Rescue teams sometimes have to move one person a short way over ground that no vehicle can cross. They want a small electric passenger aircraft with several rotors that carries that person and nobody else. The passenger may be tired or hurt, so it is flown from the ground or flies itself. The passenger must still be able to cut all drives without relying on software.

Two people bring the aircraft on a trailer and ready it by hand, without refitting the propellers. It flies in dry weather, from level, hard, clear ground.

The maker is a small metal fabrication shop. It has no budget for moulds or press dies, and one skilled welder. The price should be in the middle for this kind of aircraft. Cost matters, but not at the expense of a second way to stay in the air.

| Need | Target or limit |
|---|---|
| Passenger | One adult of up to 90 kg, reclining; room for an average man |
| Empty mass, with batteries | 150 kg at most |
| Hover, fully loaded | 8 minutes at least, with a fifth of the charge left |
| Full thrust | 1.5 times the take-off weight at least |
| One motor or one battery fails | Stays under control and lands |
| Ready to fly, over the blade tips | Inside a 3.8 m square |
| On the trailer, propellers on | 1.6 m wide and 1.2 m high at most |
| Volume | 20 a year |

**Design reasoning**

**What stays up when a motor stops**

I allow 130 kg empty. With the passenger that makes 220 kg, or 2,160 N to hold up. The failure rule settles the rotor layout before anything else does.

Four single rotors are the lightest answer, but a stopped motor leaves one corner with no lift. Eight separate rotors round the cage would fit: three 1.22 m propellers side by side take 3.66 m. They would double the disc area and cut the ideal hover power by 29%. They also need eight arms and eight folding joints, and they put blades where the passenger boards. I choose four arms with a motor above and below each. If one motor stops and its partner gives 460 N, the opposite corner matches it. The other two corners then lift (2,160 - 920) / 2 = 620 N each, and a pair can give 920 N.

The propellers are bought 1,220 mm carbon ones. Their axes stand at x ±1,090 and y ±880 mm, so the aircraft measures 3,400 x 2,980 mm over the tips. Four discs have 4.68 m², and the ideal hover power is 2,160^1.5 / √(2 x 1.225 x 4.68) = 30 kW. I reckon on 43 kW from the batteries.

Each propeller sits directly on an outrunner motor rated at 22 N m, with a peak of 35. I estimate 19 N m in hover and 32 at full thrust, both to be measured. A gearbox would add parts that can fail and save nothing I need.

**Two packs, two branches**

At 88.8 V, hover draws 43,000 / 88.8 = 484 A. Half the voltage would double that, and the cables with it. Two 46 Ah packs hold 8.2 kWh, and four fifths of that lasts 9.1 minutes. Each pack has its own 600 A plug, fuse and contactor, so either one can carry hover alone. The contactors latch, so a broken coil wire in flight cannot open them. Each controller has its own 160 A fuse, and a short costs one rotor. The stop button works the opening coils directly.

**Getting it through a 1.6 m gap**

With its arms out the aircraft is far too wide. Arms that fold upward would put their ends at 905 + 735 = 1,640 mm, over the height limit. So they swing level: the front pair rearward through 144°, the rear pair forward through 105°. With the blades turned along the arms, the front motors are outermost, at 1,420 mm overall. The rear arms lie about 230 mm further in than the front ones, so they fold first and open last.

A pair's lift bends the joint with 920 N x 0.55 m = 506 N m, or about 455 after the arm's own weight. I don't want a weld there. Milled 7075 sleeves are bonded and bolted over the tube ends, and their end faces meet as the stop. A 12 mm pin in bronze bushes is the pivot. An M14 lock screw closes the other side, and a safety pin goes in behind it only when the screw is home. The lower bush sees an estimated 12 kN, which over 12 x 14 mm is 71 MPa. The same safety pin holds the folded arm.

The arm is 50 x 50 x 3 mm 6061-T6 box, never welded, so it keeps its temper. It sees 66 MPa at the cable slots. At the sleeve bolts it would see about 80 if the sleeve carried nothing. The controllers sit on the arms in the rotors' wash. Their cables run through the hollow hinge, with a loose coil in the arm that pays out when it folds.

**A cage from a saw and one welding jig**

A moulded shell needs moulds, which 20 a year won't pay for. Box section needs only a saw, some milling and the jig, and its flat faces take gussets and cable windows. I use 6061-T6 tube and laser-cut 5052 sheet. Beside a weld I count on only about 110 MPa of yield.

The front arms run 36° off the centre line, and their roots meet above the passenger's legs. If the rear pair mirrored them, the roots would cut through each other. So the rear arms stand at 75° and join a cross member behind the head.

Unpropped, a front root would carry 920 x 1.28 = 1,180 N m at the side frame. That is 141 MPa in a 3 mm wall, which fails. A strut 114 mm from the hinge and a pillar at 262 mm hold it from below. At the strut the bending is 611 N m, or 73 MPa. The rear roots have no such strut, so their wall is 4 mm, and they see 67 MPa at the cross member.

The legs are plain loops of 35 mm tube, bent soft and then aged. Dampers would add mass and upkeep. Without them I limit touch-down to 0.4 m/s, which I estimate at up to 4.4 g and 200 N m at a leg's end. With a 6 mm wall that is 58 MPa; with 3 mm it would be 90, too close to the welded yield. The rails that carry the legs are 3 mm thick, most of the others 2 mm. Landing with a motor out may be harder, so the feet need crushable pads, sized from tether tests.

**Where the person and the packs go**

The passenger reclines, feet forward. The packs stand in a tray between the shins, and the switchgear hangs under it in a removable basket. The roof box holds the flight computer and the interlock board, with the stop button sunk in its rear face towards the passenger. The cover under the roof and the cable guides are printed in nylon, which needs no mould.

**Putting it together**

The left side frame is welded first, then the cross tubes, the right frame, panels, roof, guards and legs. After painting, the cables go in from window to window. Each arm is built on the bench and hung on its pin. The packs follow, and the propellers come last. For service, a pack lifts out of the tray once both straps are off and its plugs are out.

**Against the brief**

- Passenger: 90 kg is carried, but room for an average man is missed. The back cushion offers about 810 mm from the seat to the roof's underside, so the cabin suits small people. The roof must rise by 130 mm, with arms and rotors, and the seat must sink. The cross member keeps the back's upper end in place, so its rails grow only from 893 to 1,003 mm: 810 + 110 = 920 mm leaves an average man's 920 or so nothing to spare, and a mock-up must set how far the seat sinks.
- Empty mass: estimated at 130 kg; to be weighed.
- Hover: 9.1 minutes by calculation; to be tested.
- Thrust: 4 x 920 / 2,160 = 1.7 times the weight by calculation; to be tested.
- One motor or battery lost: thrust and current suffice on paper, but a stopped motor's partner then runs above its rated torque. Its heat and the control are to be tested on a tether.
- Open size: met, 3.40 x 2.98 m in a 3.8 m square.
- Trailer size: met, 1.42 m wide and 1.03 m high against 1.6 and 1.2 m. The higher roof makes that 1.16 m, so the pads under the feet may add 40 mm at most.
- Readied by hand: the propellers stay on, but each lock screw needs a hex key. Lifting it off the trailer would put 130 / 2 = 65 kg on each person, far too much, so it needs a ramp and clip-on wheels. To be tried by two people.
- Drive cut without software: provided, to be tested. Pressed in flight it drops the aircraft, hence the sunken button.
- Flown from the ground or by itself: radio, flight computer and GNSS receivers are drawn, but the flight software isn't written. It must also cover a lost radio link.
- Dry weather and level ground: accepted as limits. The motors have little sealing.
- Volume: no moulds or dies are needed, but it isn't shown that one welder can make 20 cages a year. The welding hours must be worked out. Price: not costed.

I know these weak spots. Local peaks beside the arm welds may reach 105 of the 110 MPa, so a proof load comes before any flight. Since 90 was too much for the legs, the roots need thicker walls, to be worked out for fatigue too. Voltage ringing may touch 118 V at controllers rated for 120. Several could fail together, so each needs more input capacitors, sized on the bench. The feeders bend tightly in their coils at each fold. Breaks could stop a whole corner, so a fold test must set their replacement. The basket's front edge is only 28 mm off the ground, so it can't drop straight out unless the aircraft is blocked up. The propellers have no guards, and a tip passes about 0.3 m from the armrest in plan and 0.2 m from the back rail, level with the head, so the passenger stays strapped in. That leaves the arms free, so latched mesh, hinged at both sides and fixed overhead, must keep hands from the blades.

The model that follows has none of these changes yet: pads, higher roof, lower seat, thicker roots, capacitors, mesh and wheels. They, the flight software and the fold test hold up its release. The wheels stay on the ground, but the mass of the rest will shorten the hover, which goes with the weight to the power 1.5: 220 x (9.1 / 8)^(2/3) = 239 kg, so they may add 19 kg in all.

design.py (build123d, millimetres) builds the pieces and their assembly, and ends with product, the parts list, where each made piece names the folder of its shop programs. Its other words: bodies: what moves as one, the first standing still; joins: how the copies of a body hold; joints: a tree, each at 0 in the pose drawn; stops: copies that meet at the end of a range; cables: drawn only; order: each copy with the way it comes from, and how far; show: about six seconds of the product at work; carries: the load of its use; yearly: how many are made in a year; spec: the ratings, loads, sizes and flows of such a product; drives: what moves each axis; tools: tool points with their payload; balances: it walks, flies, swims or balances. Part 1 of 4:

FILE: design.py
"""Single-seat coaxial octocopter: a welded aluminium cage hangs under four folding arms with eight rotors.

The nose points to -x and the left side lies at -y. Sizes are given for the left side; the right one mirrors it.
"""

import math
from dataclasses import dataclass, replace
from itertools import combinations

from build123d import *


X, Y, Z = Vector(1, 0, 0), Vector(0, 1, 0), Vector(0, 0, 1)
ON_BASE = (Align.CENTER, Align.CENTER, Align.MIN)
HANGING = (Align.CENTER, Align.CENTER, Align.MAX)

# ---------------------------------------------------------------- stock (wide, high, wall
ARM, RAIL, KEEL = (50, 50, 3), (35, 50, 2), (35, 45, 2)
STRUT, REST, TIE = (30, 30, 2), (30, 45, 2), (30, 40, 2)
TAIL_TUBE, BRACE = (50, 50, 4), (30, 30, 3)  # heavier, for the welds that take the rear rotors' lift
SILL = (*KEEL[:2], 3)  # heavier, for the rails that the legs are welded to
LEG_D, FRONT_LEG_WALL, REAR_LEG_WALL, LEG_BEND = 35, 6, 6, 70
PANEL, PLATE = 2, 3  # sheet; each is bent at a radius of one thickness
HALF, INNER = ARM[0] / 2, ARM[0] / 2 - ARM[2]

# ---------------------------------------------------------------- rotors and arms
ROTOR_X, ROTOR_Y = 1090, 880
FRONT_SWEEP, REAR_SWEEP = 36, 75  # of the arms, from the centre line
ROOF_Z = 880  # underside of the roof
ARM_Z, ROOF_TOP = ROOF_Z + HALF, ROOF_Z + ARM[1]
REACH, TIP = 550, 735  # from the hinge to the rotor axis, and to the tube's end
FRONT_FOLD, REAR_FOLD = 180 - FRONT_SWEEP, 180 - REAR_SWEEP  # each arm swings level until it lies along the cage
PROP_R, PROP_HUB_D, PROP_HUB_H, PROP_PCD, SPIGOT = 610, 68, 20, 44, 10
BLADE = [(20, 46, 0, 18), (70, 52, 9, 16), (130, 84, 24, 13), (200, 98, 20, 11), (330, 84, 13, 8),
         (470, 62, 9, 6), (570, 42, 7, 4), (PROP_R, 18, 7, 2)]  # radius, chord, pitch angle, thickness
CLAMP_T = 4
MOTOR_D, MOTOR_H, MOTOR_PCD, PILOT_D = 150, 60, 80, 40
YOKE_D, YOKE_WALL = 146, 2.5  # the iron ring behind the motor's magnets
MOUNT, MOUNT_T, CHEEK_L, CHEEK_T, CHEEK_H = 78, 8, 40, 5.5, 24.5
MOUNT_BOLT_X, MOUNT_BOLT_Z, MOUNT_SINK = 10, 12.5, 13.6
ESC_X, ESC_L, ESC_W, ESC_H, ESC_EAR = 358, 136, 54, 38, 4  # middle from the hinge; length, width, height, lug
ESC_BOLTS = [(way * (ESC_L / 2 + 5), hand * 18) for way in (-1, 1) for hand in (-1, 1)]
ESC_SOCKETS, ESC_SOCKET_L = [(12, 22, 14), (29, 10, 7)], 4  # for supply and signals, on its inboard face: height, wide, high
FEED_SLOT = (220, 280, 28)  # cable way in the arm: from, to, wide
CAP_T, CAP_PLUG, CAP_SCREW, LAMP_D = 6, 16, 8, 20

# ---------------------------------------------------------------- folding hinge (x along the arm, pivot toward +y)
SLEEVE_L, SLEEVE, SOCKET = 48, 59, 50.5  # the socket leaves a bond line round an extrusion at its upper limit
MOUTH, MOUTH_R, LEAD_IN = 0.8, 1.5, 0.5  # chamfer of sockets and cheeks, the radius of its corners, and the chamfer of bores
SHOULDER, CABLE_WAY = 10, (30, 36, 6)  # the bulkhead that the tube stops on, and its opening: wide, high, radius
GUIDE_PLAY, GUIDE_WALL, GUIDE_LIP, GUIDE_LIP_T = 0.2, 2.8, 41, 2  # the lining of that opening
SLEEVE_BOLT_X, SLEEVE_BOLT_Y, BOLT_HOLE = 39.5, 15.5, 6.6
SPACER_D, SPACER_STEP, SPACER_WALL, SPACER_L, SPACER_CHAMFER = 10, 8.8, 1.8, SOCKET - 0.1, 0.3
SPACER_HOLES = (SPACER_D + 0.2, SPACER_STEP + 0.2)  # in the near wall, and in the far one that the spacer's step stops on
RELIEF_D, RELIEF_AT, LIP_SLOT, DECK_WINDOW = 8, 22.7, (33, 22, 20, 6), (22, 22, 38)  # slot: x, z, long, wide; window: x, long, wide
PIVOT_Y, PIVOT_D, KNUCKLE_R, KNUCKLE_H, KNUCKLE_FLAT, EAR_Y = 43, 12, 13, 32, 31.4, 61
BUSH_D, BUSH_L, BUSH_FLANGE, BUSH_FLANGE_D, BUSH_PRESS = 14, 14, 1, 20, 0.03
FORK_GAP = KNUCKLE_H + 2 * BUSH_FLANGE + 0.2
COLLAR, PIVOT_COLLAR, WINDOW_R = 18, 22, 5.5  # for 455 N m at full thrust
LOCK_X, LOCK_PAD_Y, LOCK_CHEEK_T, LOCK_CHEEK_H, LOCK_GAP, LOCK_RIB_Y = -13, 34, 15, 36, 0.3, 38
LOCK_THREAD, LOCK_PITCH, LOCK_NOSE, LOCK_NOSE_L, LOCK_KEY, LOCK_KEY_L, LOCK_KEY_PLAY = 14, 1.5, 10, 8, 6, 5, 0.08
LOCK_CONE, LOCK_LAND = 12, 2  # the clamping cone stays under the thread's root
LOCK_FACE_Y, LUG_L, LUG_BORE = LOCK_PAD_Y + LOCK_GAP + LOCK_CHEEK_T, 9, 14.5  # the screw's tail lies flush with the cheek, inside a lug
LOCK_DRILL = LOCK_NOSE - 0.3  # the floor of the seat, below the reamer
SAFETY_D, SAFETY_L, SAFETY_HOLE = 5, 65, 5.1  # the pin that crosses the lug behind the screw, or both ears of the folded arm
SAFETY_Y, STOW = LOCK_FACE_Y + LOCK_GAP + SAFETY_D / 2, Vector(14, 5)  # its place, and from the pivot its hole in the folded arm's knuckle
MAGNET_D, MAGNET_H, SENSOR = 5, 3, (6, 14, 5)
PIN_D, PIN_L, PIN_HEAD, PIN_HEAD_H, PIN_FLATS = PIVOT_D - 0.03, SLEEVE + 0.3, 20, 4, 16
PIN_THREAD, PIN_PITCH, PIN_THREAD_L, PIN_DOG, PIN_DOG_L, SPLIT_PIN, WASHER_T = 8, 1.25, 12, 6, 7, 2, 1.6

# ---------------------------------------------------------------- cage
SIDE = 145  # outer face of the side frames
SIDE_Y, CLEAR = -(SIDE - KEEL[0] / 2), SIDE - KEEL[0]
BROW, NOSE_TOP, NOSE, TOE, KNEE, HIP, NECK = (Vector(x, SIDE_Y, z) for x, z in (
    (-380, 765), (-684, 480), (-668, 242), (-466, 114), (-1, 261), (336, 143), (840, ROOF_Z)))
BROW_RISE = 25  # degrees, from the brow up to the front arm
WAIST_X, WAIST_FLARE, TAIL_X = 310, 20, 894  # where the roof rails turn outward, by how much; the rear cross member
TIE_X, TIE_FLARE = 650, 30
GUARD = [Vector(-656, -SIDE, 272), Vector(-530, -234, 350), Vector(-338, -240, 417), Vector(-195, -280, 308),
         Vector(-38, -280, 356), Vector(400, -280, 352), Vector(464, -SIDE, 335)]
STRUT_AT, STRUT_X = 114, -414  # the strut's head from the hinge, its foot on the nose rail
PILLAR_AT, PILLAR_FOOT, POST_HEAD, POST_FOOT = 262, 30, 36, 0.38
DIAGONAL_FOOT, DIAGONAL_X = 24, -165
FRONT_LEG = [Vector(-450, -SIDE, 120), Vector(-508, -336, LEG_D / 2), Vector(-270, -330, LEG_D / 2), Vector(-37, -SIDE, 250)]
REAR_LEG = [Vector(341, -SIDE, 149), Vector(588, -562, LEG_D / 2), Vector(860, -562, LEG_D / 2), Vector(509, -SIDE, 387)]
BRACE_Y, BRACE_FOOT = 150, 0.68
VENT_D, PILOT_35, LEAD_HOLE, GROMMET_HOLE, LOOM_D = 4, 2.8, 8, 12, 16  # vents of welded hollows, pilot of a tapping screw, holes for leads
RIVET_NUT_D, RIVET_NUT_HEAD, RIVET_NUT_FOLD, RIVET_NUT_THREAD = 6, 7, 1, 6  # M4, as set: its thread starts behind the fold

# ---------------------------------------------------------------- floor (x along the floor rails, z from their underside)
TRAY_X, TRAY_Z, TRAY_SIDE = (30, 440), -20, 54
PAD_T = 4
PACK_L, PACK_W, PACK_H, PACK_GAP = 396, 102, 235, 1
PACK_X, PACK_Y, PACK_Z = sum(TRAY_X) / 2, (PACK_W + PACK_GAP) / 2, TRAY_Z + PLATE + PAD_T
PACK_STRAPS, PACK_STRAP_W, STRAP_SLOT_Y = (120, 318), 25, 88
BASKET_X, BASKET_D, BASKET_Y, BASKET_RAKE, BASKET_LIP = (66, 452), 88, 113, 62, 26
BASKET_SCREWS = (70, 250, 430)
PLUS_Y, MINUS_Y = 76, 41  # leads of a pack
PLUG, PLUG_Z, SERVICE_X, SERVICE_Z, SERVICE_D = (68, 44, 38), 130, 85, 165, 12  # its sockets
CONTACTS, CONTACT_L = [(-16, 0, 16), (16, 0, 14), (0, 14, 5), (0, -14, 8)], 14  # plus, minus, coding pin, data: down, across, diameter
FUSE_X, CONTACTOR_X, PLUS_BUS_X, MINUS_BUS_X = 368, 262, 175, 288
FUSE, CONTACTOR, PLUS_BUS, MINUS_BUS = (70, 34, 36), (68, 54, 30), (70, 200, 32), (30, 96, 34)  # low enough for the basket to slide out under them
SWITCH_SCREWS = [*[(FUSE_X + x, hand * PLUS_Y) for hand in (-1, 1) for x in (-26, 26)],
                 *[(CONTACTOR_X + x, hand * PLUS_Y) for hand in (-1, 1) for x in (-24, 24)],
                 *[(PLUS_BUS_X, y) for y in (-50, 50)], *[(MINUS_BUS_X, y) for y in (-25, 25)]]
BREAKER_X, BREAKER_L, BREAKER_W, BREAKER_H, BREAKER_SCREW = 205, 124, 50, 46, 68
AUX_HOLE_X = 318

# ---------------------------------------------------------------- seat (x along the rail, z from its upper face)
SEAT_X, SEAT_WING, BACK_X, BACK_WING = (12, 332), (12, 230), (22, 800), (285, 520)
CROTCH_X, SHOULDER_X, ANCHOR_Y, ANCHOR_D, ANCHOR_WALL = 30, 640, 70, 14, 2.5  # harness bolts on the seat and the back, and their sleeves
LAP_X, LAP_Z, HARNESS_HOLE = 60, 16, 9  # the lap belt's bolts, from the back
CUSHION_T, CUSHION_W, SEAT_CUSHION, BACK_CUSHION = 30, 250, (75, 300), (70, 590)
HEAD_CUSHION, HEAD_CUSHION_W = (690, 795), 200
WEBBING_W, WEBBING_T = 40, 2
THIGH_STRAP_X, TOE_STRAP_X, TOE_SLOT_Y = 110, 170, 86
TOE_PANEL_X = (16, 228)
NOSE_W, NOSE_H, BEZEL_T, BEZEL_RIM, NOSE_SCREWS = 290, 262, 10, 12, (18, 218)

# ---------------------------------------------------------------- roof box (plan of the left half)
ROOF_PLAN = [(10, 0), (10, -48), (-30, -128), (-30, -150), (215, -150), (376, -116), (440, -44), (440, 0)]
BOX_SIDE_Y, BOX_REAR_X, BOX_REAR_Y, BOX_REAR_RAKE = 146, 438, 41, 48
COVER_PLAN = [(78, 0), (78, -48), (24, -86), (24, -106), (300, -106), (354, -48), (354, 0)]
COVER_H, COVER_WALL = 30, 2.5
COVER_TAPER, COVER_CAP = 4, (13, 88, 24)  # its rear end cap: proud, wide, deep
FASCIA, FASCIA_SCREWS = (88, 24, 2), [(y, 0) for y in (-38, -24, 24, 38)]
COVER_SCREWS = [(x, hand * 112) for x in (95, 160, 225, 288) for hand in (-1, 1)]
HORN_Y, HORN_SCREWS, HORN_RIBS, ANTENNA = 137, (28, 58), (-36, -20, -4), (90, 14, 1.5)
LID_SCREWS = (64, 46)  # from the waist, along the front and the rear roof rail
CATCH_X, CATCH_RIVETS, RIVET_HOLE = 4, (10, 20), 3.2
GNSS_AT, GNSS_SCREW = (480, 102), 21  # from the waist, along the front and the rear roof rail
BOARD_X, BOARD_L, BOARD_W, BOARD_T, BOARD_LIFT, STANDOFF_D = 305, 110, 100, 1.6, 7, 4.2
BOARD_HOLES = [(x, y) for x in (-50, 50) for y in (-45, 45)]
PLUGS = {"front lower": (-39, -43), "front light": (-29, -43), "front upper": (-19, -43), "supply": (-7, -43), "rear upper": (5, -43), "rear light": (15, -43),
         "rear lower": (25, -43), "contactor": (37, -43), "stop": (48, -20), "computer": (-48, -16)}  # on the board's left half; the right one mirrors it
COMPUTER_X, RADIO_X, CONVERTER_X, CONVERTER_Y, CONVERTER_SCREW = 200, 135, 215, 58, 24
STOP_WELL, STOP_WALL, STOP_HOLE, STOP_BODY = (56, 38, 30), 2.5, 22.5, 34  # the stop button is sunk in the box's rear: wide, high, deep
STOP_SCREWS = (-34, 34)
PASS_X, PASS_Y, PASS_D = 300, 70, 26  # cable ways through the roof plate
CAMERA_AT, RANGER, RANGER_Z = (322, 122), (24, 40, 24), 34  # the range finder looks down behind the tail
CONVERTER_SCREWS = [(CONVERTER_X + x, hand * CONVERTER_Y) for hand in (-1, 1) for x in (-CONVERTER_SCREW, CONVERTER_SCREW)]
STANDOFFS = [(BOARD_X + x, y) for x, y in BOARD_HOLES]
HORN_HOLES = [(x, hand * HORN_Y) for hand in (-1, 1) for x in HORN_SCREWS]


# ================================================================ helpers
def heading(degrees):
    return Vector(math.cos(math.radians(degrees)), math.sin(math.radians(degrees)), 0)


def across(p):
    """The same point or direction on the other side."""
    return Vector(p.X, -p.Y, p.Z)


def other_side(plane, flip=1):
    """Where the right-hand piece lies; flip = -1 turns it over."""
    return Plane(across(plane.origin), x_dir=across(plane.x_dir), z_dir=across(plane.z_dir) * flip)


def meet(a, b, plane):
    """Where the line from a to b passes through a plane."""
    return a + (b - a) * ((plane.origin - a).dot(plane.z_dir) / (b - a).dot(plane.z_dir))


def mitre(a, b, c):
    """The cut that halves the corner at b."""
    return Plane(b, z_dir=(b - a).normalized() + (c - b).normalized())


def reflected(v, plane):
    return v - plane.z_dir * (2 * v.dot(plane.z_dir))


def ring(count, pcd, first=0):
    return [tuple(heading(first + 360 * k / count) * (pcd / 2))[:2] for k in range(count)]


def whole(half):
    """A plan from its left half, which starts and ends on the centre line."""
    return [*half[1:-1], *[(p[0], -p[1], *p[2:]) for p in half[-2:0:-1]]]


def outline(*corners):
    """A face through corners (x, y) or (x, y, radius)."""
    face = Face(Wire.make_polygon([c[:2] for c in corners]))
    for x, y, *radius in corners:
        if radius:
            face = face.fillet_2d(radius[0], [face.vertices().sort_by_distance((x, y, 0))[0]])
    return face if face.normal_at().Z > 0 else -face


def slot(a, b, width):
    a, b = Vector(a), Vector(b)
    with BuildSketch() as sketch:
        with Locations((a + b) / 2):
            SlotCenterToCenter((b - a).length, width, rotation=math.degrees(math.atan2((b - a).Y, (b - a).X)))
    return sketch.face()


def hatch(x0, x1, y0, y1, run, pitch, width):
    """Slanted slots with their ends on a field's border; each moves by run along x on its way from y0 to y1."""
    slots = []
    for k in range(-4, 30):
        x = x0 + k * pitch
        t0, t1 = sorted(((x0 - x) / run, (x1 - x) / run))
        t0, t1 = max(t0, 0), min(t1, 1)
        if t1 - t0 > 0.2:
            slots.append(slot(*[(x + run * t, y0 + (y1 - y0) * t) for t in (t0, t1)], width))
    return slots


def chevrons(x0, x1, y0, y1, pitch, width):
    return [s for hand in (-1, 1) for s in hatch(x0, x1, hand * y0, hand * y1, y1 - y0, pitch, width)]


def hull(points):
    """The convex outline round points in a plane."""
    def chain(row):
        out = []
        for p in row:
            while len(out) > 1 and (out[-1][0] - out[-2][0]) * (p[1] - out[-2][1]) - (out[-1][1] - out[-2][1]) * (p[0] - out[-2][0]) < 1e-3:
                out.pop()
            out.append(p)
        return out[:-1]
    row = sorted({(round(x, 5), round(y, 5)) for x, y in points})
    return chain(row) + chain(row[::-1])


def opposite(part):
    """The right-hand piece of a pair."""
    with BuildPart() as right:
        add(part)
        mirror(about=Plane.XZ, mode=Mode.REPLACE)
    return right.part


# ---------------------------------------------------------------- sawn tube
FACES = {"top": Z, "bottom": -Z, "left": Y, "right": -Y}


@dataclass
class Tube:
    """A length of box section along its own x."""
    section: tuple
    plane: Plane
    length: float
    cuts: list  # normals of the two ends
    holes: tuple = ()  # face, along, across, diameter
    ways: tuple = ()  # milled cable ways: face, from, to, wide
    cope: tuple = ()  # axis of the leg that the end is notched for

    def at(self, x, y=0, z=0):
        return self.plane.from_local_coords((x, y, z))

    def own_face(self, name):
        normal = FACES[name]
        return Plane(normal * (self.section[abs(normal.Z) > 0] / 2), x_dir=X, z_dir=normal)

    def face(self, name):
        own = self.own_face(name)
        return Plane(self.at(*own.origin), x_dir=self.plane.x_dir, z_dir=self.at(*own.z_dir) - self.plane.origin)

    def corners(self):
        w, h = self.section[0] / 2, self.section[1] / 2
        return [self.at(x - (n.Y * y + n.Z * z) / n.X, y, z) for x, n in zip((0, self.length), self.cuts) for y in (-w, w) for z in (-h, h)]

    def pair(self, flip=1):
        return [self.plane.location, other_side(self.plane, flip).location]


def tube(section, a, b, start, end, up=Z, coped=None):
    """The tube on the line from a to b, between two cutting planes."""
    a, b = meet(a, b, start), meet(a, b, end)
    way = (b - a).normalized()
    plane = Plane(a, x_dir=way, z_dir=up - way * up.dot(way))
    own = lambda v: plane.to_local_coords(a + v)
    cuts = [own(cut.z_dir * math.copysign(1, cut.z_dir.dot(way))) for cut in (start, end)]
    return Tube(section, plane, (b - a).length, cuts, cope=(Vector((b - a).length, 0, 0), own(coped)) if coped else ())


def onto_leg(section, a, b, start, leg_way, up):
    """A tube that ends on the axis of a leg, notched to fit it."""
    way = (b - a).normalized()
    return tube(section, a, b, start, Plane(b, z_dir=way - leg_way * way.dot(leg_way)), up, leg_way)


def sawn(t):
    w, h, wall = t.section
    with BuildPart() as part:
        with BuildSketch(Plane.YZ.offset(-150)):
            Rectangle(w, h)
            Rectangle(w - 2 * wall, h - 2 * wall, mode=Mode.SUBTRACT)
        extrude(amount=t.length + 300)
        split(bisect_by=Plane((0, 0, 0), z_dir=t.cuts[0]), keep=Keep.TOP)
        split(bisect_by=Plane((t.length, 0, 0), z_dir=t.cuts[1]), keep=Keep.BOTTOM)
        for face, x, y, d in t.holes:
            with Locations(t.own_face(face) * Pos(x, y)):
                Cylinder(d / 2, wall, align=HANGING, mode=Mode.SUBTRACT)
                if d == RIVET_NUT_D:
                    CounterSinkHole(d / 2, RIVET_NUT_HEAD / 2, depth=wall, counter_sink_angle=90)
        for face, x0, x1, wide in t.ways:
            with BuildSketch(t.own_face(face)):
                with Locations(((x0 + x1) / 2, 0)):
                    RectangleRounded(x1 - x0, wide, 6)
            extrude(amount=-wall, mode=Mode.SUBTRACT)
        if t.cope:
            with Locations(Plane(t.cope[0], z_dir=t.cope[1])):
                Cylinder(LEG_D / 2, 200, mode=Mode.SUBTRACT)
    return part.part


def leg_vent(corners):
    """At the loop's lowest point, so that it also drains."""
    _, b, c, _ = corners
    return Plane((b + c) / 2, z_dir=-Z).offset(LEG_D / 2)


def bent_leg(corners, wall):
    """A loop of round tube through its corners; both ends are faced to the side frame."""
    a, b, c, d = corners
    with BuildPart() as part:
        with BuildLine() as path:
            FilletPolyline(a + (a - b).normalized() * 40, b, c, d + (d - c).normalized() * 40, radius=LEG_BEND)
        with BuildSketch(Plane(a + (a - b).normalized() * 40, z_dir=b - a)):
            Circle(LEG_D / 2)
            Circle(LEG_D / 2 - wall, mode=Mode.SUBTRACT)
        sweep(path=path.line)
        split(bisect_by=OUTSIDE, keep=Keep.TOP)
        with Locations(leg_vent(corners)):
            Hole(VENT_D / 2, depth=LEG_D / 2)
    return part.part


# ---------------------------------------------------------------- laser-cut sheet
@dataclass
class Flange:
    """A flap on the left of the edge from a to b. Its face has x along that edge and y outward from the bend."""
    a: tuple
    b: tuple
    angle: float
    face: Face
    flanges: tuple = ()

    @property
    def root(self):
        return Plane(Vector(self.a), x_dir=Vector(self.b) - Vector(self.a), z_dir=Z).location

    @property
    def length(self):
        return math.dist(self.a, self.b)


@dataclass
class Blank:
    thickness: float
    face: Face
    flanges: tuple = ()


def pierced(face, slots=(), holes=(), d=0):
    with BuildSketch() as sketch:
        add(face)
        if slots:
            add(list(slots), mode=Mode.SUBTRACT)
        if holes:
            with Locations(*holes):
                Circle(d / 2, mode=Mode.SUBTRACT)
    return sketch.faces().sort_by(SortBy.AREA)[-1]


def folded(blank):
    t, flats, bends = blank.thickness, [], []

    def walk(leaf, place):
        flats.append(place * Solid.extrude(leaf.face, Z * t))
        for flange in leaf.flanges:
            axis_z = 2 * t if flange.angle > 0 else -t
            edge = Face(Wire.make_polygon([(0, 0, 0), (flange.length, 0, 0), (flange.length, 0, t), (0, 0, t)]))
            bends.append(place * flange.root * Solid.revolve(edge, abs(flange.angle), Axis((0, 0, axis_z), X * flange.angle)))
            walk(flange, place * flange.root * Pos(0, 0, axis_z) * Rot(flange.angle, 0, 0) * Pos(0, 0, -axis_z))

    walk(blank, Location())
    with BuildPart() as part:
        add(flats + bends)
    return part.part


def web(plane, tubes, corners, slots=()):
    """A gusset that lies about a plane and is trimmed to the tubes that it is welded between."""
    feet = []
    for t in tubes:
        points = [plane.to_local_coords(p) for p in t.corners()]
        inside = [p for p in points if abs(p.Z) <= PLATE / 2]
        inside += [p + (q - p) * ((z - p.Z) / (q.Z - p.Z)) for p, q in combinations(points, 2) for z in (-PLATE / 2, PLATE / 2) if (p.Z - z) * (q.Z - z) < 0]
        feet.append(outline(*hull((p.X, p.Y) for p in inside)))
    return Blank(PLATE, pierced(outline(*corners), [*feet, *slots]))


def web_plane(origin, along, toward):
    return Plane(origin, x_dir=along - origin, z_dir=(along - origin).cross(toward - origin))


def web_pair(plane):
    """The same gusset serves both sides, turned over."""
    return [p.offset(-PLATE / 2).location for p in (plane, other_side(plane, -1))]


def ribbon(points, width, closed=False):
    """Webbing along a line in the xy plane, as wide as given in z."""
    points = [Vector(p) for p in points]
    ways = [(q - p).normalized() for p, q in zip(points, points[1:] + points[:1] * closed)]
    turns = zip(ways[-1:] + ways[:-1], ways) if closed else zip(ways[:1] + ways, ways + ways[-1:])
    steps = [Z.cross(u + v) * (WEBBING_T / 2 / (1 + u.dot(v))) for u, v in turns]
    left, right = ([tuple(p + s * hand)[:2] for p, s in zip(points, steps)] for hand in (1, -1))
    if closed:
        small, large = sorted((outline(*left), outline(*right)), key=lambda f: f.area)
        face = pierced(large, [small])
    else:
        face = outline(*left, *right[::-1])
    return Solid.extrude(Pos(0, 0, -width / 2) * face, Z * width)


# ================================================================ layout
UNDER_ROOF, OUTSIDE = Plane((0, 0, ROOF_Z), z_dir=Z), Plane((0, -SIDE, 0), z_dir=-Y)
FRONT_WAY, REAR_WAY = heading(180 + FRONT_SWEEP), heading(-REAR_SWEEP)
FRONT_HINGE = Vector(-ROTOR_X, -ROTOR_Y, ARM_Z) - FRONT_WAY * REACH
REAR_HINGE = Vector(ROTOR_X, -ROTOR_Y, ARM_Z) - REAR_WAY * REACH
ARM_NAMES = ["front left", "front right", "rear left", "rear right"]
ARMS = [p for hinge, way in ((FRONT_HINGE, FRONT_WAY), (REAR_HINGE, REAR_WAY))
        for left in [Plane(hinge, x_dir=way, z_dir=Z)] for p in (left, other_side(left))]
HANDS = [1, -1, -1, 1]  # the side of each arm on which its pivot lies, and the sense of its upper rotor
HINGES = [arm.location * Rot(0 if hand > 0 else 180, 0, 0) for arm, hand in zip(ARMS, HANDS)]
BLADE_ANGLES = [27, 83, -42, -40, -97, 56, 100, 73]
DECKS = [arm.location * Rot(turn, 0, 0) * Pos(0, 0, HALF) for arm in ARMS for turn in (0, 180)]  # upper and lower face of each arm
MOTORS = [deck * Pos(REACH, 0, MOUNT_T) for deck in DECKS]
ROTORS = [Pos(motor.position) * Rot(0, 0, angle) * Rot(180 * (k % 2), 0, 0) for k, (motor, angle) in enumerate(zip(MOTORS, BLADE_ANGLES))]
SENSES = [hand * way for hand in HANDS for way in (1, -1)]  # +1 is anticlockwise from above
PROPS = [rotor * Pos(0, 0, MOTOR_H + PROP_HUB_H / 2) * Rot(180 * (k % 2), 0, 0) for k, rotor in enumerate(ROTORS)]


def vented(t, face="top"):
    return replace(t, holes=(*t.holes, (face, t.length / 2, 0, VENT_D)))


def sleeve_holes(x):
    return tuple((face, x, y, d) for face, d in zip(("top", "bottom"), SPACER_HOLES) for y in (-SLEEVE_BOLT_Y, SLEEVE_BOLT_Y))


# roof: the front arms meet on the centre line, the rear ones are mitred to the cross member
TAIL = meet(REAR_HINGE, REAR_HINGE + REAR_WAY, Plane((TAIL_X, 0, 0), z_dir=X))
WAIST = Vector(WAIST_X, SIDE_Y, ARM_Z)
FLARED = WAIST + heading(180 + WAIST_FLARE)
FRONT_ROOT = tube(ARM, FRONT_HINGE, FRONT_HINGE - FRONT_WAY, Plane(FRONT_HINGE - FRONT_WAY * SHOULDER, z_dir=FRONT_WAY), Plane.XZ)
REAR_ROOT = tube(TAIL_TUBE, REAR_HINGE, TAIL, Plane(REAR_HINGE - REAR_WAY * SHOULDER, z_dir=REAR_WAY), mitre(REAR_HINGE, TAIL, across(TAIL)))
REAR_CROSS = tube(TAIL_TUBE, TAIL, across(TAIL), mitre(REAR_HINGE, TAIL, across(TAIL)), mitre(TAIL, across(TAIL), across(REAR_HINGE)))
FRONT_RAIL = tube(RAIL, WAIST, FLARED, mitre(FLARED, WAIST, WAIST + X), FRONT_ROOT.face("right"))
REAR_RAIL = tube(RAIL, WAIST, WAIST + X, mitre(FLARED, WAIST, WAIST + X), REAR_CROSS.face("left"))
TIE_FOOT = Vector(TIE_X, -SIDE + TIE[0] / 2, ROOF_Z + TIE[1] / 2)
ROOF_TIE = vented(tube(TIE, TIE_FOOT, TIE_FOOT + heading(-TIE_FLARE), OUTSIDE, REAR_ROOT.face("left")))
PLUG_X, PLUG_L, PLUG_W = 692, 40, 16  # blanked inspection holes in the front roots
LOOM_X, FEEDER_WAY = 842, (317, 392, 28)  # where the looms and the feeders enter a front root
# The cables are laid in short, straight lengths after painting: every sharp corner of their way is open or has a hand hole. From, to, wide
THIGH_WAY, HAND_HOLE, BACK_WAY, ROOF_WAY = (70, 170, 34), (255, 311, 22), (766, 854, 24), (400, 488, 24)
FRONT_ROOT = replace(FRONT_ROOT, holes=(*sleeve_holes(SLEEVE_BOLT_X - SHOULDER), ("right", LOOM_X, 0, LOOM_D)),
                     ways=(("right", *FEEDER_WAY), *[(face, PLUG_X - PLUG_L / 2, PLUG_X + PLUG_L / 2, PLUG_W) for face in ("top", "bottom")]))
REAR_ROOT = replace(REAR_ROOT, holes=sleeve_holes(SLEEVE_BOLT_X - SHOULDER))
REAR_CROSS = replace(REAR_CROSS, holes=(("right", REAR_CROSS.length / 2, RANGER_Z - HALF, LEAD_HOLE),),
                     ways=tuple(("left", REAR_CROSS.length / 2 + y - 14, REAR_CROSS.length / 2 + y + 14, 40) for y in (SIDE_Y, -SIDE_Y)))
FRONT_RAIL_RIGHT = replace(FRONT_RAIL, holes=(("top", LID_SCREWS[0], 0, RIVET_NUT_D),))
REAR_RAIL_RIGHT = replace(REAR_RAIL, holes=(("top", LID_SCREWS[1], 0, RIVET_NUT_D),),
                          ways=(("left", 8, 58, 40), ("bottom", *ROOF_WAY)))
FRONT_RAIL, REAR_RAIL = (replace(t, holes=(*t.holes, ("top", x, 0, LEAD_HOLE), *[("top", x + s, 0, RIVET_NUT_D) for s in (-GNSS_SCREW, GNSS_SCREW)]))
                         for t, x in zip((FRONT_RAIL_RIGHT, REAR_RAIL_RIGHT), GNSS_AT))

# side frames: one mitred loop from the front arm round the nose and under the seat to the roof's tail
CROWN = BROW + Vector(math.cos(math.radians(BROW_RISE)), 0, math.sin(math.radians(BROW_RISE)))
BROW_RAIL = tube(KEEL, BROW, CROWN, mitre(NOSE_TOP, BROW, CROWN), FRONT_ROOT.face("left"))
NOSE_RAIL = tube(KEEL, NOSE_TOP, BROW, mitre(NOSE, NOSE_TOP, BROW), mitre(NOSE_TOP, BROW, CROWN))
NOSE_POST = tube(KEEL, NOSE, NOSE_TOP, mitre(TOE, NOSE, NOSE_TOP), mitre(NOSE, NOSE_TOP, BROW), up=-X)
TOE_RAIL = tube(SILL, NOSE, TOE, mitre(NOSE_TOP, NOSE, TOE), mitre(NOSE, TOE, KNEE))
FLOOR_RAIL = tube(SILL, TOE, KNEE, mitre(NOSE, TOE, KNEE), mitre(TOE, KNEE, HIP))
THIGH_RAIL = tube(SILL, KNEE, HIP, mitre(TOE, KNEE, HIP), mitre(KNEE, HIP, NECK))
BACK_RAIL = tube(SILL, HIP, NECK, mitre(KNEE, HIP, NECK), UNDER_ROOF)
NOSE_POST = replace(NOSE_POST, holes=tuple(("top", x, 0, RIVET_NUT_D) for x in NOSE_SCREWS))
FLOOR_RAIL_RIGHT = replace(FLOOR_RAIL, holes=tuple(("bottom", x, 0, RIVET_NUT_D) for x in BASKET_SCREWS))
FLOOR_RAIL = replace(FLOOR_RAIL_RIGHT, holes=(*FLOOR_RAIL_RIGHT.holes, ("top", AUX_HOLE_X, 0, GROMMET_HOLE),
                                              *[("top", BREAKER_X + s, 0, RIVET_NUT_D) for s in (-BREAKER_SCREW, BREAKER_SCREW)]))
THIGH_RAIL = replace(THIGH_RAIL, ways=(("left", *THIGH_WAY), ("top", *HAND_HOLE)))
BACK_RAIL = replace(BACK_RAIL, ways=(("top", *BACK_WAY),))


def middle(rail, face):
    """A frame on the centre line, level with one face of a pair of rails."""
    return Plane(rail.face(face).origin - Y * SIDE_Y, x_dir=rail.plane.x_dir, z_dir=rail.plane.z_dir)


FLOOR, FOOTBOARD, SEAT, BACK, FRONT = middle(FLOOR_RAIL, "bottom"), *(middle(t, "top") for t in (TOE_RAIL, THIGH_RAIL, BACK_RAIL, NOSE_POST))
CROSS_TUBE = vented(tube(KEEL, -X, X, Plane.YZ.offset(-CLEAR), Plane.YZ.offset(CLEAR)), "left")
ANCHOR_TUBE = replace(CROSS_TUBE, holes=(*CROSS_TUBE.holes, *[(face, CLEAR + y, 0, ANCHOR_D) for face in ("top", "bottom") for y in (-ANCHOR_Y, ANCHOR_Y)]))
cross_at = lambda rail, x: Plane(rail.at(x, KEEL[0] / 2), x_dir=Y, z_dir=rail.plane.z_dir).location
CROSSES = [cross_at(*at) for at in ((NOSE_RAIL, 340), (NOSE_POST, 218), (NOSE_POST, 18), (TOE_RAIL, 216),
                                    (THIGH_RAIL, 200), (THIGH_RAIL, 330), (BACK_RAIL, 70), (BACK_RAIL, 300), (BACK_RAIL, 790))]

# side guards and armrests
JOINTS = [OUTSIDE, *(mitre(*GUARD[k - 1:k + 2]) for k in range(1, 6)), OUTSIDE]
JOINTS[4] = Plane(GUARD[4], z_dir=Vector(6, 0, -5))  # the armrest is deeper than the guard, so their joint leans
ARMREST = tube(REST, *GUARD[4:6], *JOINTS[4:6])
REST_STAY = vented(tube(REST, *GUARD[5:7], *JOINTS[5:7], up=reflected(ARMREST.plane.z_dir, JOINTS[5])), "left")
KNEE_GUARD = tube(STRUT, *GUARD[3:5], *JOINTS[3:5])
SHIN_GUARD = tube(STRUT, *GUARD[2:4], *JOINTS[2:4], up=reflected(KNEE_GUARD.plane.z_dir, JOINTS[3]))
FOOT_GUARD = tube(STRUT, *GUARD[1:3], *JOINTS[1:3], up=reflected(SHIN_GUARD.plane.z_dir, JOINTS[2]))
NOSE_GUARD = tube(STRUT, *GUARD[0:2], *JOINTS[0:2], up=reflected(FOOT_GUARD.plane.z_dir, JOINTS[1]))

# struts and braces
on_rail = lambda rail, x: meet(rail.at(0), rail.at(1), Plane.YZ.offset(x))
under_root = lambda x: FRONT_HINGE - FRONT_WAY * x - Z * HALF
ARM_STRUT = vented(tube(STRUT, on_rail(NOSE_RAIL, STRUT_X) - Y * (KEEL[0] / 2), under_root(STRUT_AT), OUTSIDE, UNDER_ROOF))
PILLAR = vented(tube(STRUT, KNEE_GUARD.at(PILLAR_FOOT, 0, STRUT[1] / 2), under_root(PILLAR_AT), KNEE_GUARD.face("top"), UNDER_ROOF, up=Y))
DIAGONAL = vented(tube(STRUT, FOOT_GUARD.at(FOOT_GUARD.length - DIAGONAL_FOOT, 0, STRUT[1] / 2), on_rail(BROW_RAIL, DIAGONAL_X) - Z * 25,
                       FOOT_GUARD.face("top"), BROW_RAIL.face("bottom"), up=Y))
LEG_POST = vented(onto_leg(STRUT, KNEE_GUARD.at(POST_HEAD, 0, -STRUT[1] / 2), FRONT_LEG[3] + (FRONT_LEG[2] - FRONT_LEG[3]) * POST_FOOT,
                           KNEE_GUARD.face("bottom"), (FRONT_LEG[2] - FRONT_LEG[3]).normalized(), up=Y))
BRACE_HEAD, BRACE_END = Vector(TAIL_X, BRACE_Y, ROOF_Z), REAR_LEG[3] + (REAR_LEG[2] - REAR_LEG[3]) * BRACE_FOOT
BRACE_UP, REAR_LEG_WAY = Y.cross(BRACE_END - BRACE_HEAD), (REAR_LEG[2] - REAR_LEG[3]).normalized()
LONG_BRACE = vented(onto_leg(BRACE, across(BRACE_HEAD), across(BRACE_END), UNDER_ROOF, across(REAR_LEG_WAY), BRACE_UP))
UPPER_BRACE = vented(tube(BRACE, BRACE_HEAD, BRACE_END, UNDER_ROOF, LONG_BRACE.face("right"), BRACE_UP))
LOWER_BRACE = vented(onto_leg(BRACE, BRACE_HEAD, BRACE_END, LONG_BRACE.face("left"), REAR_LEG_WAY, BRACE_UP))

# the folding part of an arm
ARM_TUBE = tube(ARM, -X, X, Plane.YZ, Plane.YZ.offset(TIP - SHOULDER))
ARM_TUBE = replace(
    ARM_TUBE,
    holes=(*sleeve_holes(SLEEVE_BOLT_X - SHOULDER), ("top", TIP - SHOULDER - CAP_SCREW, 0, 4),
           *[(face, ESC_X - SHOULDER + x, y, 4.5) for face in ("top", "bottom") for x, y in ESC_BOLTS],
           *[(face, REACH - SHOULDER + x, z, d) for face, d in zip(("right", "left"), SPACER_HOLES) for x in (-MOUNT_BOLT_X, MOUNT_BOLT_X) for z in (-MOUNT_BOLT_Z, MOUNT_BOLT_Z)]),
    ways=tuple((face, FEED_SLOT[0] - SHOULDER, FEED_SLOT[1] - SHOULDER, FEED_SLOT[2]) for face in ("top", "bottom")))

# planes of the gussets
FRONT_WEB = web_plane(Vector(-388, -SIDE, 780), Vector(-140, -SIDE, 893), Vector(-530, -440, 886))
NOSE_WEB = web_plane(Vector(-680, -SIDE, 240), Vector(-466, -SIDE, 105), Vector(-585, -195, 305))
NOSE_FILLET = web_plane(GUARD[0], GUARD[1], GUARD[0] + NOSE_POST.plane.x_dir)
KNEE_WEB = web_plane(FLOOR_RAIL.at(305, -KEEL[0] / 2, 16), FLOOR_RAIL.at(400, -KEEL[0] / 2, 16), KNEE_GUARD.at(30, STRUT[0] / 2, -4))
REST_WEB = web_plane(REST_STAY.at(0, 8, -18), REST_STAY.at(REST_STAY.length, 8, -18), BACK_RAIL.at(130, -KEEL[0] / 2, 14))
REAR_WEB = Plane((0, -SIDE + PLATE / 2, 0), x_dir=X, z_dir=-Y)
LEG_TAB, NOSE_TAB = (Plane(rail.at(x, (PLATE - KEEL[0]) / 2, -KEEL[1] / 2), x_dir=rail.plane.x_dir, z_dir=Y) for rail, x in ((BACK_RAIL, 299), (NOSE_POST, 0)))
LAP_LUG = Plane(BACK.from_local_coords((LAP_X, PLATE / 2 - SIDE, 0)), x_dir=BACK.x_dir, z_dir=-Y)


# ================================================================ welded cage: tubes
def make_front_root():
    return sawn(FRONT_ROOT)


def make_rear_root():
    return sawn(REAR_ROOT)


def make_rear_cross_member():
    return sawn(REAR_CROSS)


def make_roof_tie():
    return sawn(ROOF_TIE)


def make_front_roof_rail_left():
    return sawn(FRONT_RAIL)


def make_front_roof_rail_right():
    return opposite(sawn(FRONT_RAIL_RIGHT))


def make_rear_roof_rail_left():
    return sawn(REAR_RAIL)


def make_rear_roof_rail_right():
    return opposite(sawn(REAR_RAIL_RIGHT))


def make_nose_rail():
    return sawn(NOSE_RAIL)


def make_nose_post():
    return sawn(NOSE_POST)


def make_toe_rail():
    return sawn(TOE_RAIL)


def make_floor_rail_left():
    return sawn(FLOOR_RAIL)


def make_floor_rail_right():
    return opposite(sawn(FLOOR_RAIL_RIGHT))


def make_back_rail():
    return sawn(BACK_RAIL)


def make_cross_tube():
    return sawn(CROSS_TUBE)


def make_anchor_tube():
    return sawn(ANCHOR_TUBE)


def make_long_brace():
    return sawn(LONG_BRACE)


def make_upper_brace():
    return sawn(UPPER_BRACE)


def make_lower_brace():
    return sawn(LOWER_BRACE)


def make_brow_rail_left():
    return sawn(BROW_RAIL)


def make_brow_rail_right():
    return opposite(make_brow_rail_left())


def make_thigh_rail_left():
    return sawn(THIGH_RAIL)


def make_thigh_rail_right():
    return opposite(make_thigh_rail_left())


def make_nose_guard_left():
    return sawn(NOSE_GUARD)


def make_nose_guard_right():
    return opposite(make_nose_guard_left())


def make_foot_guard_left():
    return sawn(FOOT_GUARD)


def make_foot_guard_right():
    return opposite(make_foot_guard_left())


def make_shin_guard_left():
    return sawn(SHIN_GUARD)


def make_shin_guard_right():
    return opposite(make_shin_guard_left())


def make_knee_guard_left():
    return sawn(KNEE_GUARD)


def make_knee_guard_right():
    return opposite(make_knee_guard_left())


def make_armrest_left():
    return sawn(ARMREST)


def make_armrest_right():
    return opposite(make_armrest_left())


def make_armrest_stay_left():
    return sawn(REST_STAY)


def make_armrest_stay_right():
    return opposite(make_armrest_stay_left())


def make_arm_strut_left():
    return sawn(ARM_STRUT)


def make_arm_strut_right():
    return opposite(make_arm_strut_left())


def make_pillar_left():
    return sawn(PILLAR)


def make_pillar_right():
    return opposite(make_pillar_left())


def make_diagonal_left():
    return sawn(DIAGONAL)


def make_diagonal_right():
    return opposite(make_diagonal_left())


def make_leg_post_left():
    return sawn(LEG_POST)


def make_leg_post_right():
    return opposite(make_leg_post_left())


def make_front_leg_left():
    return bent_leg(FRONT_LEG, FRONT_LEG_WALL)


def make_front_leg_right():
    return opposite(make_front_leg_left())


def make_rear_leg_left():
    return bent_leg(REAR_LEG, REAR_LEG_WALL)


def make_rear_leg_right():
    return opposite(make_rear_leg_left())


# ================================================================ welded cage: gussets and panels
def front_web_blank():
    return web(FRONT_WEB, [FRONT_ROOT, BROW_RAIL],
               [(6, -8), (8, 4), (78, 40, 70), (-72, 334), (-58, 345), (262, 40), (262, -8)],
               [outline((-24, 272, 2), (62, 112, 3), (70, 150, 3)), outline((78, 172, 3), (152, 30, 7), (182, 30, 7), (116, 146, 3)),
                outline((150, 114, 2), (200, 30, 5), (240, 30, 2))])


def make_front_web():
    return folded(front_web_blank())


def nose_web_blank():
    return web(NOSE_WEB, [TOE_RAIL, NOSE_GUARD, NOSE_POST], [(22, -4), (215, -4), (215, 44), (70, 52, 34), (60, 120), (45, 120), (6, 24)])


def make_nose_web():
    return folded(nose_web_blank())


def nose_fillet_blank():
    return web(NOSE_FILLET, [NOSE_GUARD, NOSE_POST], [(24, 10), (95, 10), (95, 22), (40, 22, 20), (66, 92), (36, 100), (10, 28)])


def make_nose_fillet():
    return folded(nose_fillet_blank())


def knee_web_blank():
    return web(KNEE_WEB, [FLOOR_RAIL, KNEE_GUARD],
               [(0, -4), (84, -4), (84, 120, 40), (140, 134), (140, 150), (22, 150), (12, 141), (-46, 141), (-30, 100, 60)])


def make_knee_web():
    return folded(knee_web_blank())


def rest_web_blank():
    return web(REST_WEB, [REST_STAY, ARMREST, BACK_RAIL], [(12, 0), (156, 0), (140, 84), (128, 84), (12, 6)], [outline((42, 14, 1.5), (136, 14, 4), (126, 70, 3))])


def make_armrest_web():
    return folded(rest_web_blank())


def rear_web_blank():
    return web(REAR_WEB, [REAR_RAIL, BACK_RAIL], [(548, 890), (548, 872), (628, 790, 150), (676, 668), (690, 660), (845, 890)],
               [slot((617, 852), (690, 752), 20), slot((668, 856), (722, 790), 20), slot((720, 858), (748, 826), 20)])


def make_rear_web():
    return folded(rear_web_blank())


def leg_tab_blank():
    """Flush with the back rail, it takes the weld of that part of the leg's end which lies behind the rail"""
    return Blank(PLATE, outline((-42, 0), (42, 0), (22, 14, 10), (-22, 14, 10)))


def make_leg_tab():
    return folded(leg_tab_blank())


def nose_tab_blank():
    """Flush with the nose post, it closes the end of the guard and takes its weld"""
    return web(NOSE_TAB, [NOSE_POST, TOE_RAIL], [(0, -4), (80, -4), (56, 27, 8), (0, 27)])


def make_nose_tab():
    return folded(nose_tab_blank())


def lap_lug_blank():
    """Stands on the back rail at the hip, under the end of the lap belt"""
    top = PANEL + CUSHION_T
    return Blank(PLATE, pierced(outline((-23, 0), (23, 0), (18, top, 14), (-18, top, 14)), holes=[(0, LAP_Z)], d=HARNESS_HOLE))


def make_lap_lug():
    return folded(lap_lug_blank())

def roof_gusset_blank():
    plan = whole([(800, 0), (800, -22, 10), (536, -112), (536, -128), (885, -128), (885, 0)])
    return Blank(PANEL, pierced(outline(*plan), [slot((x0, hand * y0), (x1, hand * y1), 14) for hand in (-1, 1)
                                                 for x0, y0, x1, y1 in ((640, 99, 810, 42), (735, 98, 820, 70))]))


def make_roof_gusset():
    return folded(roof_gusset_blank())


def roof_plate_blank():
    face = pierced(outline(*whole(ROOF_PLAN)), holes=[(PASS_X, -PASS_Y), (PASS_X, PASS_Y)], d=PASS_D)
    return Blank(PLATE, pierced(face, holes=CONVERTER_SCREWS, d=3.4))


def make_roof_plate():
    with BuildPart() as part:
        add(folded(roof_plate_blank()))
        with Locations(Plane.XY.offset(PLATE)):
            with Locations(*COVER_SCREWS, *HORN_HOLES):
                Hole(1.5)  # M3
            with Locations(*STANDOFFS):
                Hole(STANDOFF_D / 2)
    return part.part


BOX_SIDE = [meet(Vector(0, y, ROOF_Z), Vector(1, y, ROOF_Z), face).X
            for y, face in ((PLATE - BOX_SIDE_Y, FRONT_ROOT.face("right")), (-BOX_SIDE_Y, FRONT_RAIL.face("right")))]


def box_side_blank():
    return Blank(PLATE, outline((BOX_SIDE[0], 0), (BOX_SIDE[1], 0), (BOX_SIDE[1], ARM[1]), (BOX_SIDE[0], ARM[1])))


def make_box_side():
    with BuildPart() as part:
        add(folded(box_side_blank()))
        with Locations(*[(CATCH_X, z, PLATE) for z in CATCH_RIVETS]):
            Hole(RIVET_HOLE / 2)
    return part.part


def box_rear_blank():
    rake, h = math.radians(90 - BOX_REAR_RAKE), ARM[1]
    wing = (CLEAR - BOX_REAR_Y - 2 * PLATE * math.sin(rake)) / math.cos(rake)
    face = outline((0, 0), (h, 0), (h, wing), (0, wing))
    well = plate((h - STOP_WELL[1]) / 2, (h + STOP_WELL[1]) / 2, STOP_WELL[0] / 2, (6,))
    return Blank(PLATE, pierced(plate(0, h, BOX_REAR_Y), [well]),
                 (Flange((0, BOX_REAR_Y), (h, BOX_REAR_Y), 90 - BOX_REAR_RAKE, face), Flange((h, -BOX_REAR_Y), (0, -BOX_REAR_Y), 90 - BOX_REAR_RAKE, face)))


def make_box_rear():
    with BuildPart() as part:
        add(folded(box_rear_blank()))
        with Locations(*[(HALF, y, PLATE) for y in STOP_SCREWS]):
            Hole(1.5, depth=PLATE)  # M3
    return part.part


def end_for_end(face, length):
    image = face.mirror(Plane.YZ.offset(length / 2))
    return image if image.normal_at().Z > 0 else -image


def wings(x0, x1, y, angle, face, flanges=()):
    """A flange on each long side; the left one is the mirror image of the right."""
    length = x1 - x0
    lips = [Flange((length - f.b[0], f.b[1]), (length - f.a[0], f.a[1]), f.angle, end_for_end(f.face, f.length)) for f in flanges]
    return Flange((x0, y), (x1, y), angle, face, flanges), Flange((x1, -y), (x0, -y), angle, end_for_end(face, length), lips)


def plate(x0, x1, y, radius=()):
    return outline((x0, -y, *radius), (x1, -y, *radius), (x1, y, *radius), (x0, y, *radius))


def narrowed(x0, x1, at):
    """A seat panel that lies on both rails, and from one place on leaves their cable ways free."""
    return outline(*whole([(x0, 0), (x0, 5 - SIDE), (at, 5 - SIDE), (at, -CLEAR - 2, 4), (x1, -CLEAR - 2), (x1, 0)]))


def seat_pan_blank():
    length = SEAT_WING[1] - SEAT_WING[0]
    wing = pierced(outline((0, 0), (length, 0), (length - 36, 32, 10), (10, 32, 10)), [slot((44, 16), (length - 50, 16), 9)])
    slots = [*chevrons(66, 166, 20, 92, 42, 17), *chevrons(232, 298, 20, 92, 42, 17),
             slot((THIGH_STRAP_X - WEBBING_W / 2, 0), (THIGH_STRAP_X + WEBBING_W / 2, 0), 6)]
    face = pierced(narrowed(*SEAT_X, HAND_HOLE[0] - 10), slots, [(CROTCH_X, y) for y in (-ANCHOR_Y, ANCHOR_Y)], HARNESS_HOLE)
    return Blank(PANEL, face, wings(*SEAT_WING, SIDE - 5, 25, wing))


def make_seat_pan():
    return folded(seat_pan_blank())


def back_panel_blank():
    length = BACK_WING[1] - BACK_WING[0]
    wing = pierced(outline((0, 0), (length, 0), (length, 40, 10), (0, 76, 10)),
                   [slot((x, 30 - x / 14), (x + 6, 59 - x / 6), 16) for x in range(18, length - 20, 32)])
    slots = [*chevrons(110, 266, 20, 92, 42, 17), *chevrons(334, 604, 20, 92, 42, 17), *chevrons(676, 756, 20, 92, 42, 17)]
    face = pierced(narrowed(*BACK_X, BACK_WAY[0] - 10), slots, [(SHOULDER_X, y) for y in (-ANCHOR_Y, ANCHOR_Y)], HARNESS_HOLE)
    return Blank(PANEL, face, wings(*BACK_WING, SIDE - 5, 50, wing))


def make_back_panel():
    return folded(back_panel_blank())


def toe_panel_blank():
    x0, x1 = TOE_PANEL_X
    length = x1 - 100
    wing = pierced(outline((0, 0), (length, 0), (length - 12, 48, 8), (0, 48, 8)), hatch(14, length - 24, 14, 36, -26, 30, 10))
    slots = [outline((x0 + 26, -60, 8), (x1 - 36, -60, 8), (x1 - 36, 60, 8), (x0 + 26, 60, 8)),
             *[slot((x, hand * (TOE_SLOT_Y - 7)), (x, hand * (TOE_SLOT_Y + 7)), 16) for hand in (-1, 1) for x in range(x0 + 28, TOE_STRAP_X - 35, 28)],
             *[slot((TOE_STRAP_X - WEBBING_W / 2, hand * TOE_SLOT_Y), (TOE_STRAP_X + WEBBING_W / 2, hand * TOE_SLOT_Y), 12) for hand in (-1, 1)]]
    face = outline(*whole([(x0, 0), (x0, -SIDE + 20), (100, -SIDE + 20), (100, -SIDE + 8), (x1, -SIDE + 8), (x1, 0)]))
    return Blank(PANEL, pierced(face, slots), wings(100, x1, SIDE - 8, 80, wing))


def make_toe_panel():
    return folded(toe_panel_blank())


def tray_blank():
    """Carries the packs, and its ends, whose ears are welded to the rails, hold them fore and aft. The switchgear hangs under it"""
    x0, x1, y, relief = TRAY_X[0] + 2 * PLATE, TRAY_X[1] - 2 * PLATE, CLEAR - 2 * PLATE, 5
    slots = [slot((x - PACK_STRAP_W / 2, v), (x + PACK_STRAP_W / 2, v), 5) for x in PACK_STRAPS for v in (-STRAP_SLOT_Y, STRAP_SLOT_Y)]
    face = pierced(plate(x0, x1, y), slots, SWITCH_SCREWS, 5.5)
    side = outline((0, 0), (x1 - x0, 0), (x1 - x0, TRAY_SIDE, 6), (0, TRAY_SIDE, 6))
    wide, ear, foot = 2 * (y - relief), CLEAR - y + relief, -TRAY_Z - 2 * PLATE
    end = outline((0, 0), (wide, 0), (wide, foot, 3), (wide + ear, foot), (wide + ear, TRAY_SIDE), (-ear, TRAY_SIDE), (-ear, foot), (0, foot, 3))
    return Blank(PLATE, face, (Flange((x0, relief - y), (x0, y - relief), 90, end), Flange((x1, y - relief), (x1, relief - y), 90, end), *wings(x0, x1, y, 90, side)))


def make_pack_tray():
    return folded(tray_blank())


def basket_blank():
    (x0, x1), y, wall = BASKET_X, BASKET_Y - 2 * PANEL, BASKET_D - 4 * PANEL
    length, lean = x1 - x0, wall / math.tan(math.radians(BASKET_RAKE))
    lip_x = (BASKET_SCREWS[0] - x0 - 20, BASKET_SCREWS[-1] - x0 + 20)
    lip = pierced(outline((0, 0), (lip_x[1] - lip_x[0], 0), (lip_x[1] - lip_x[0], BASKET_LIP, 6), (0, BASKET_LIP, 6)),
                  holes=[(x - x0 - lip_x[0], -SIDE_Y - BASKET_Y - PANEL) for x in BASKET_SCREWS], d=4.8)
    side = pierced(outline((0, 0), (length, 0), (length + 70, 10, 60), (length + 108, -14), (length + 116, -8), (length + 74, 26, 60), (length + 4, 18, 6), (length + 4, wall),
                           (-lean, wall)), hatch(-12, length - 22, 16, wall - 18, -50, 32, 13))
    front = pierced(outline((0, 0), (2 * y - 6, 0), (2 * y - 6, 86, 5), (0, 86, 5)),
                    [slot((y - 3 + hand * 16, v), (y - 3 + hand * 84, v + 14), 9) for hand in (-1, 1) for v in (16, 36, 56)])
    bottom = pierced(plate(x0, x1, y), chevrons(x0 + 20, x1 - 20, 14, y - 20, 34, 13))
    return Blank(PANEL, bottom, (Flange((x0, 3 - y), (x0, y - 3), BASKET_RAKE, front),
                                 *wings(x0, x1, y, 90, side, [Flange((lip_x[0], wall), (lip_x[1], wall), -90, lip)])))


def make_basket():
    return folded(basket_blank())


def pack_pad_blank():
    notches = [Pos(x, hand * PACK_W) * plate(-16, 16, 18, (3,)) for x in PACK_STRAPS for hand in (-1, 1)]
    return Blank(PAD_T, pierced(plate(PACK_X - PACK_L / 2, PACK_X + PACK_L / 2, PACK_W, (4,)), notches, SWITCH_SCREWS, 14))


def make_pack_pad():
    return folded(pack_pad_blank())


LID_HOLES = [(p.X, hand * p.Y) for hand in (1, -1) for p in (FRONT_RAIL.at(LID_SCREWS[0]), REAR_RAIL.at(LID_SCREWS[1]))]


def roof_lid_blank():
    """Closes the roof box from above"""
    plan = [(10, 0), (10, -48), (-30, -128), (-30, -BOX_SIDE_Y), (200, -BOX_SIDE_Y), (236, -166), (310, -142), (368, -142), (376, -116), *ROOF_PLAN[-2:]]
    return Blank(PANEL, pierced(outline(*whole(plan)), holes=LID_HOLES, d=4.8))


def make_roof_lid():
    return folded(roof_lid_blank())


NOSE_MID = sum(NOSE_SCREWS) / 2
NOSE_HOLES = [(x - NOSE_MID, y) for x in NOSE_SCREWS for y in (SIDE_Y, -SIDE_Y)]


def nose_panel_blank():
    return Blank(PLATE, pierced(plate(4 - NOSE_H / 2, NOSE_H / 2 - 4, NOSE_W / 2 - 4, (5,)), holes=NOSE_HOLES, d=5))


def make_nose_panel():
    return folded(nose_panel_blank())


def make_nose_bezel():
    with BuildPart() as part:
        with BuildSketch():
            RectangleRounded(NOSE_H, NOSE_W, 8)
            RectangleRounded(NOSE_H - 2 * BEZEL_RIM, NOSE_W - 2 * BEZEL_RIM, 6, mode=Mode.SUBTRACT)
            with Locations(*NOSE_HOLES):
                Circle(9)
        extrude(amount=BEZEL_T)
        chamfer(part.faces().sort_by(Axis.Z)[-1].outer_wire().edges(), 2)
        with BuildSketch():
            RectangleRounded(NOSE_H - 7, NOSE_W - 7, 5)
        extrude(amount=PLATE, mode=Mode.SUBTRACT)
        with Locations(*[(x, y, BEZEL_T) for x, y in NOSE_HOLES]):
            CounterBoreHole(2.4, 4.5, 4)
    return part.part


# ================================================================ roof unit
COVER_FRONT, COVER_REAR = COVER_PLAN[0][0], COVER_PLAN[-1][0]
COVER_FACE = Plane((COVER_FRONT + COVER_TAPER / 2, 0, -COVER_H / 2), x_dir=Y, z_dir=(-COVER_H, 0, -COVER_TAPER))


def make_roof_cover():
    """Hangs under the roof plate, over the radio and the converters."""
    def shell(inset, depth):
        top, low = (Face(outline(*whole(COVER_PLAN)).outer_wire().offset_2d(-d, kind=Kind.INTERSECTION)) if d else outline(*whole(COVER_PLAN)) for d in (inset, inset + COVER_TAPER))
        return Solid.make_loft([top.outer_wire(), (Pos(0, 0, -depth) * low).outer_wire()], ruled=True)

    with BuildPart() as part:
        add(shell(0, COVER_H))
        with Locations(*COVER_SCREWS):
            Cylinder(6, 8, align=HANGING)
        with Locations(*[(x, y - math.copysign(5, y), 0) for x, y in COVER_SCREWS]):
            Box(12, 10, 8, align=HANGING)
        proud, wide, deep = COVER_CAP
        with Locations((COVER_REAR, 0, 0)):
            Box(2 * proud, wide, deep, align=HANGING)
            Box(2 * (proud - COVER_WALL), wide - 2 * COVER_WALL, deep - COVER_WALL, align=HANGING, mode=Mode.SUBTRACT)
        add(shell(COVER_WALL, COVER_H - COVER_WALL), mode=Mode.SUBTRACT)
        with Locations(COVER_FACE), Locations(*FASCIA_SCREWS):
            Cylinder(4, 14, align=HANGING)
            Hole(PILOT_35 / 2, depth=12)
        with Locations(*COVER_SCREWS):
            Hole(2)
        with Locations(*[(76, hand * 106, 0) for hand in (-1, 1)], (CAMERA_AT[0], 83, 0)):  # cable notches
            Box(8, 24, 8, align=HANGING, mode=Mode.SUBTRACT)
    return part.part


def make_roof_fascia():
    with BuildPart() as part:
        with BuildSketch():
            RectangleRounded(*FASCIA[:2], 3)
            with Locations(*FASCIA_SCREWS):
                Circle(2, mode=Mode.SUBTRACT)
        extrude(amount=FASCIA[2])
        chamfer(part.faces().sort_by(Axis.Z)[-1].outer_wire().edges(), 0.8)
    return part.part


def make_stop_guard():
    """A well that keeps the stop button below its rim, out of the way of a chance knock"""
    (wide, high, deep), play = STOP_WELL, 0.6
    with BuildPart() as part:
        with BuildSketch():
            RectangleRounded(2 * BOX_REAR_Y - 2, ARM[1] - 4, 6)
        extrude(amount=STOP_WALL)
        with BuildSketch():
            RectangleRounded(wide - play, high - play, 6)
        extrude(amount=-deep)
        chamfer(part.edges().group_by(Axis.Z)[0], MOUTH)
        with BuildSketch(Plane.XY.offset(STOP_WALL)):
            RectangleRounded(wide - 2 * STOP_WALL, high - 2 * STOP_WALL, 4)
        extrude(amount=-deep, mode=Mode.SUBTRACT)
        Hole(STOP_HOLE / 2)
        with Locations(*[(y, 0) for y in STOP_SCREWS]):
            Hole(1.8)
    return part.part


HORN = [(-108, 14, -40, -33), (-96, 24, -42, -27), (14, 28, -26, -4), (20, 28, -24, 0), (68, 28, -16, 0), (82, 18, -8, 0)]  # x, wide, from z, to z
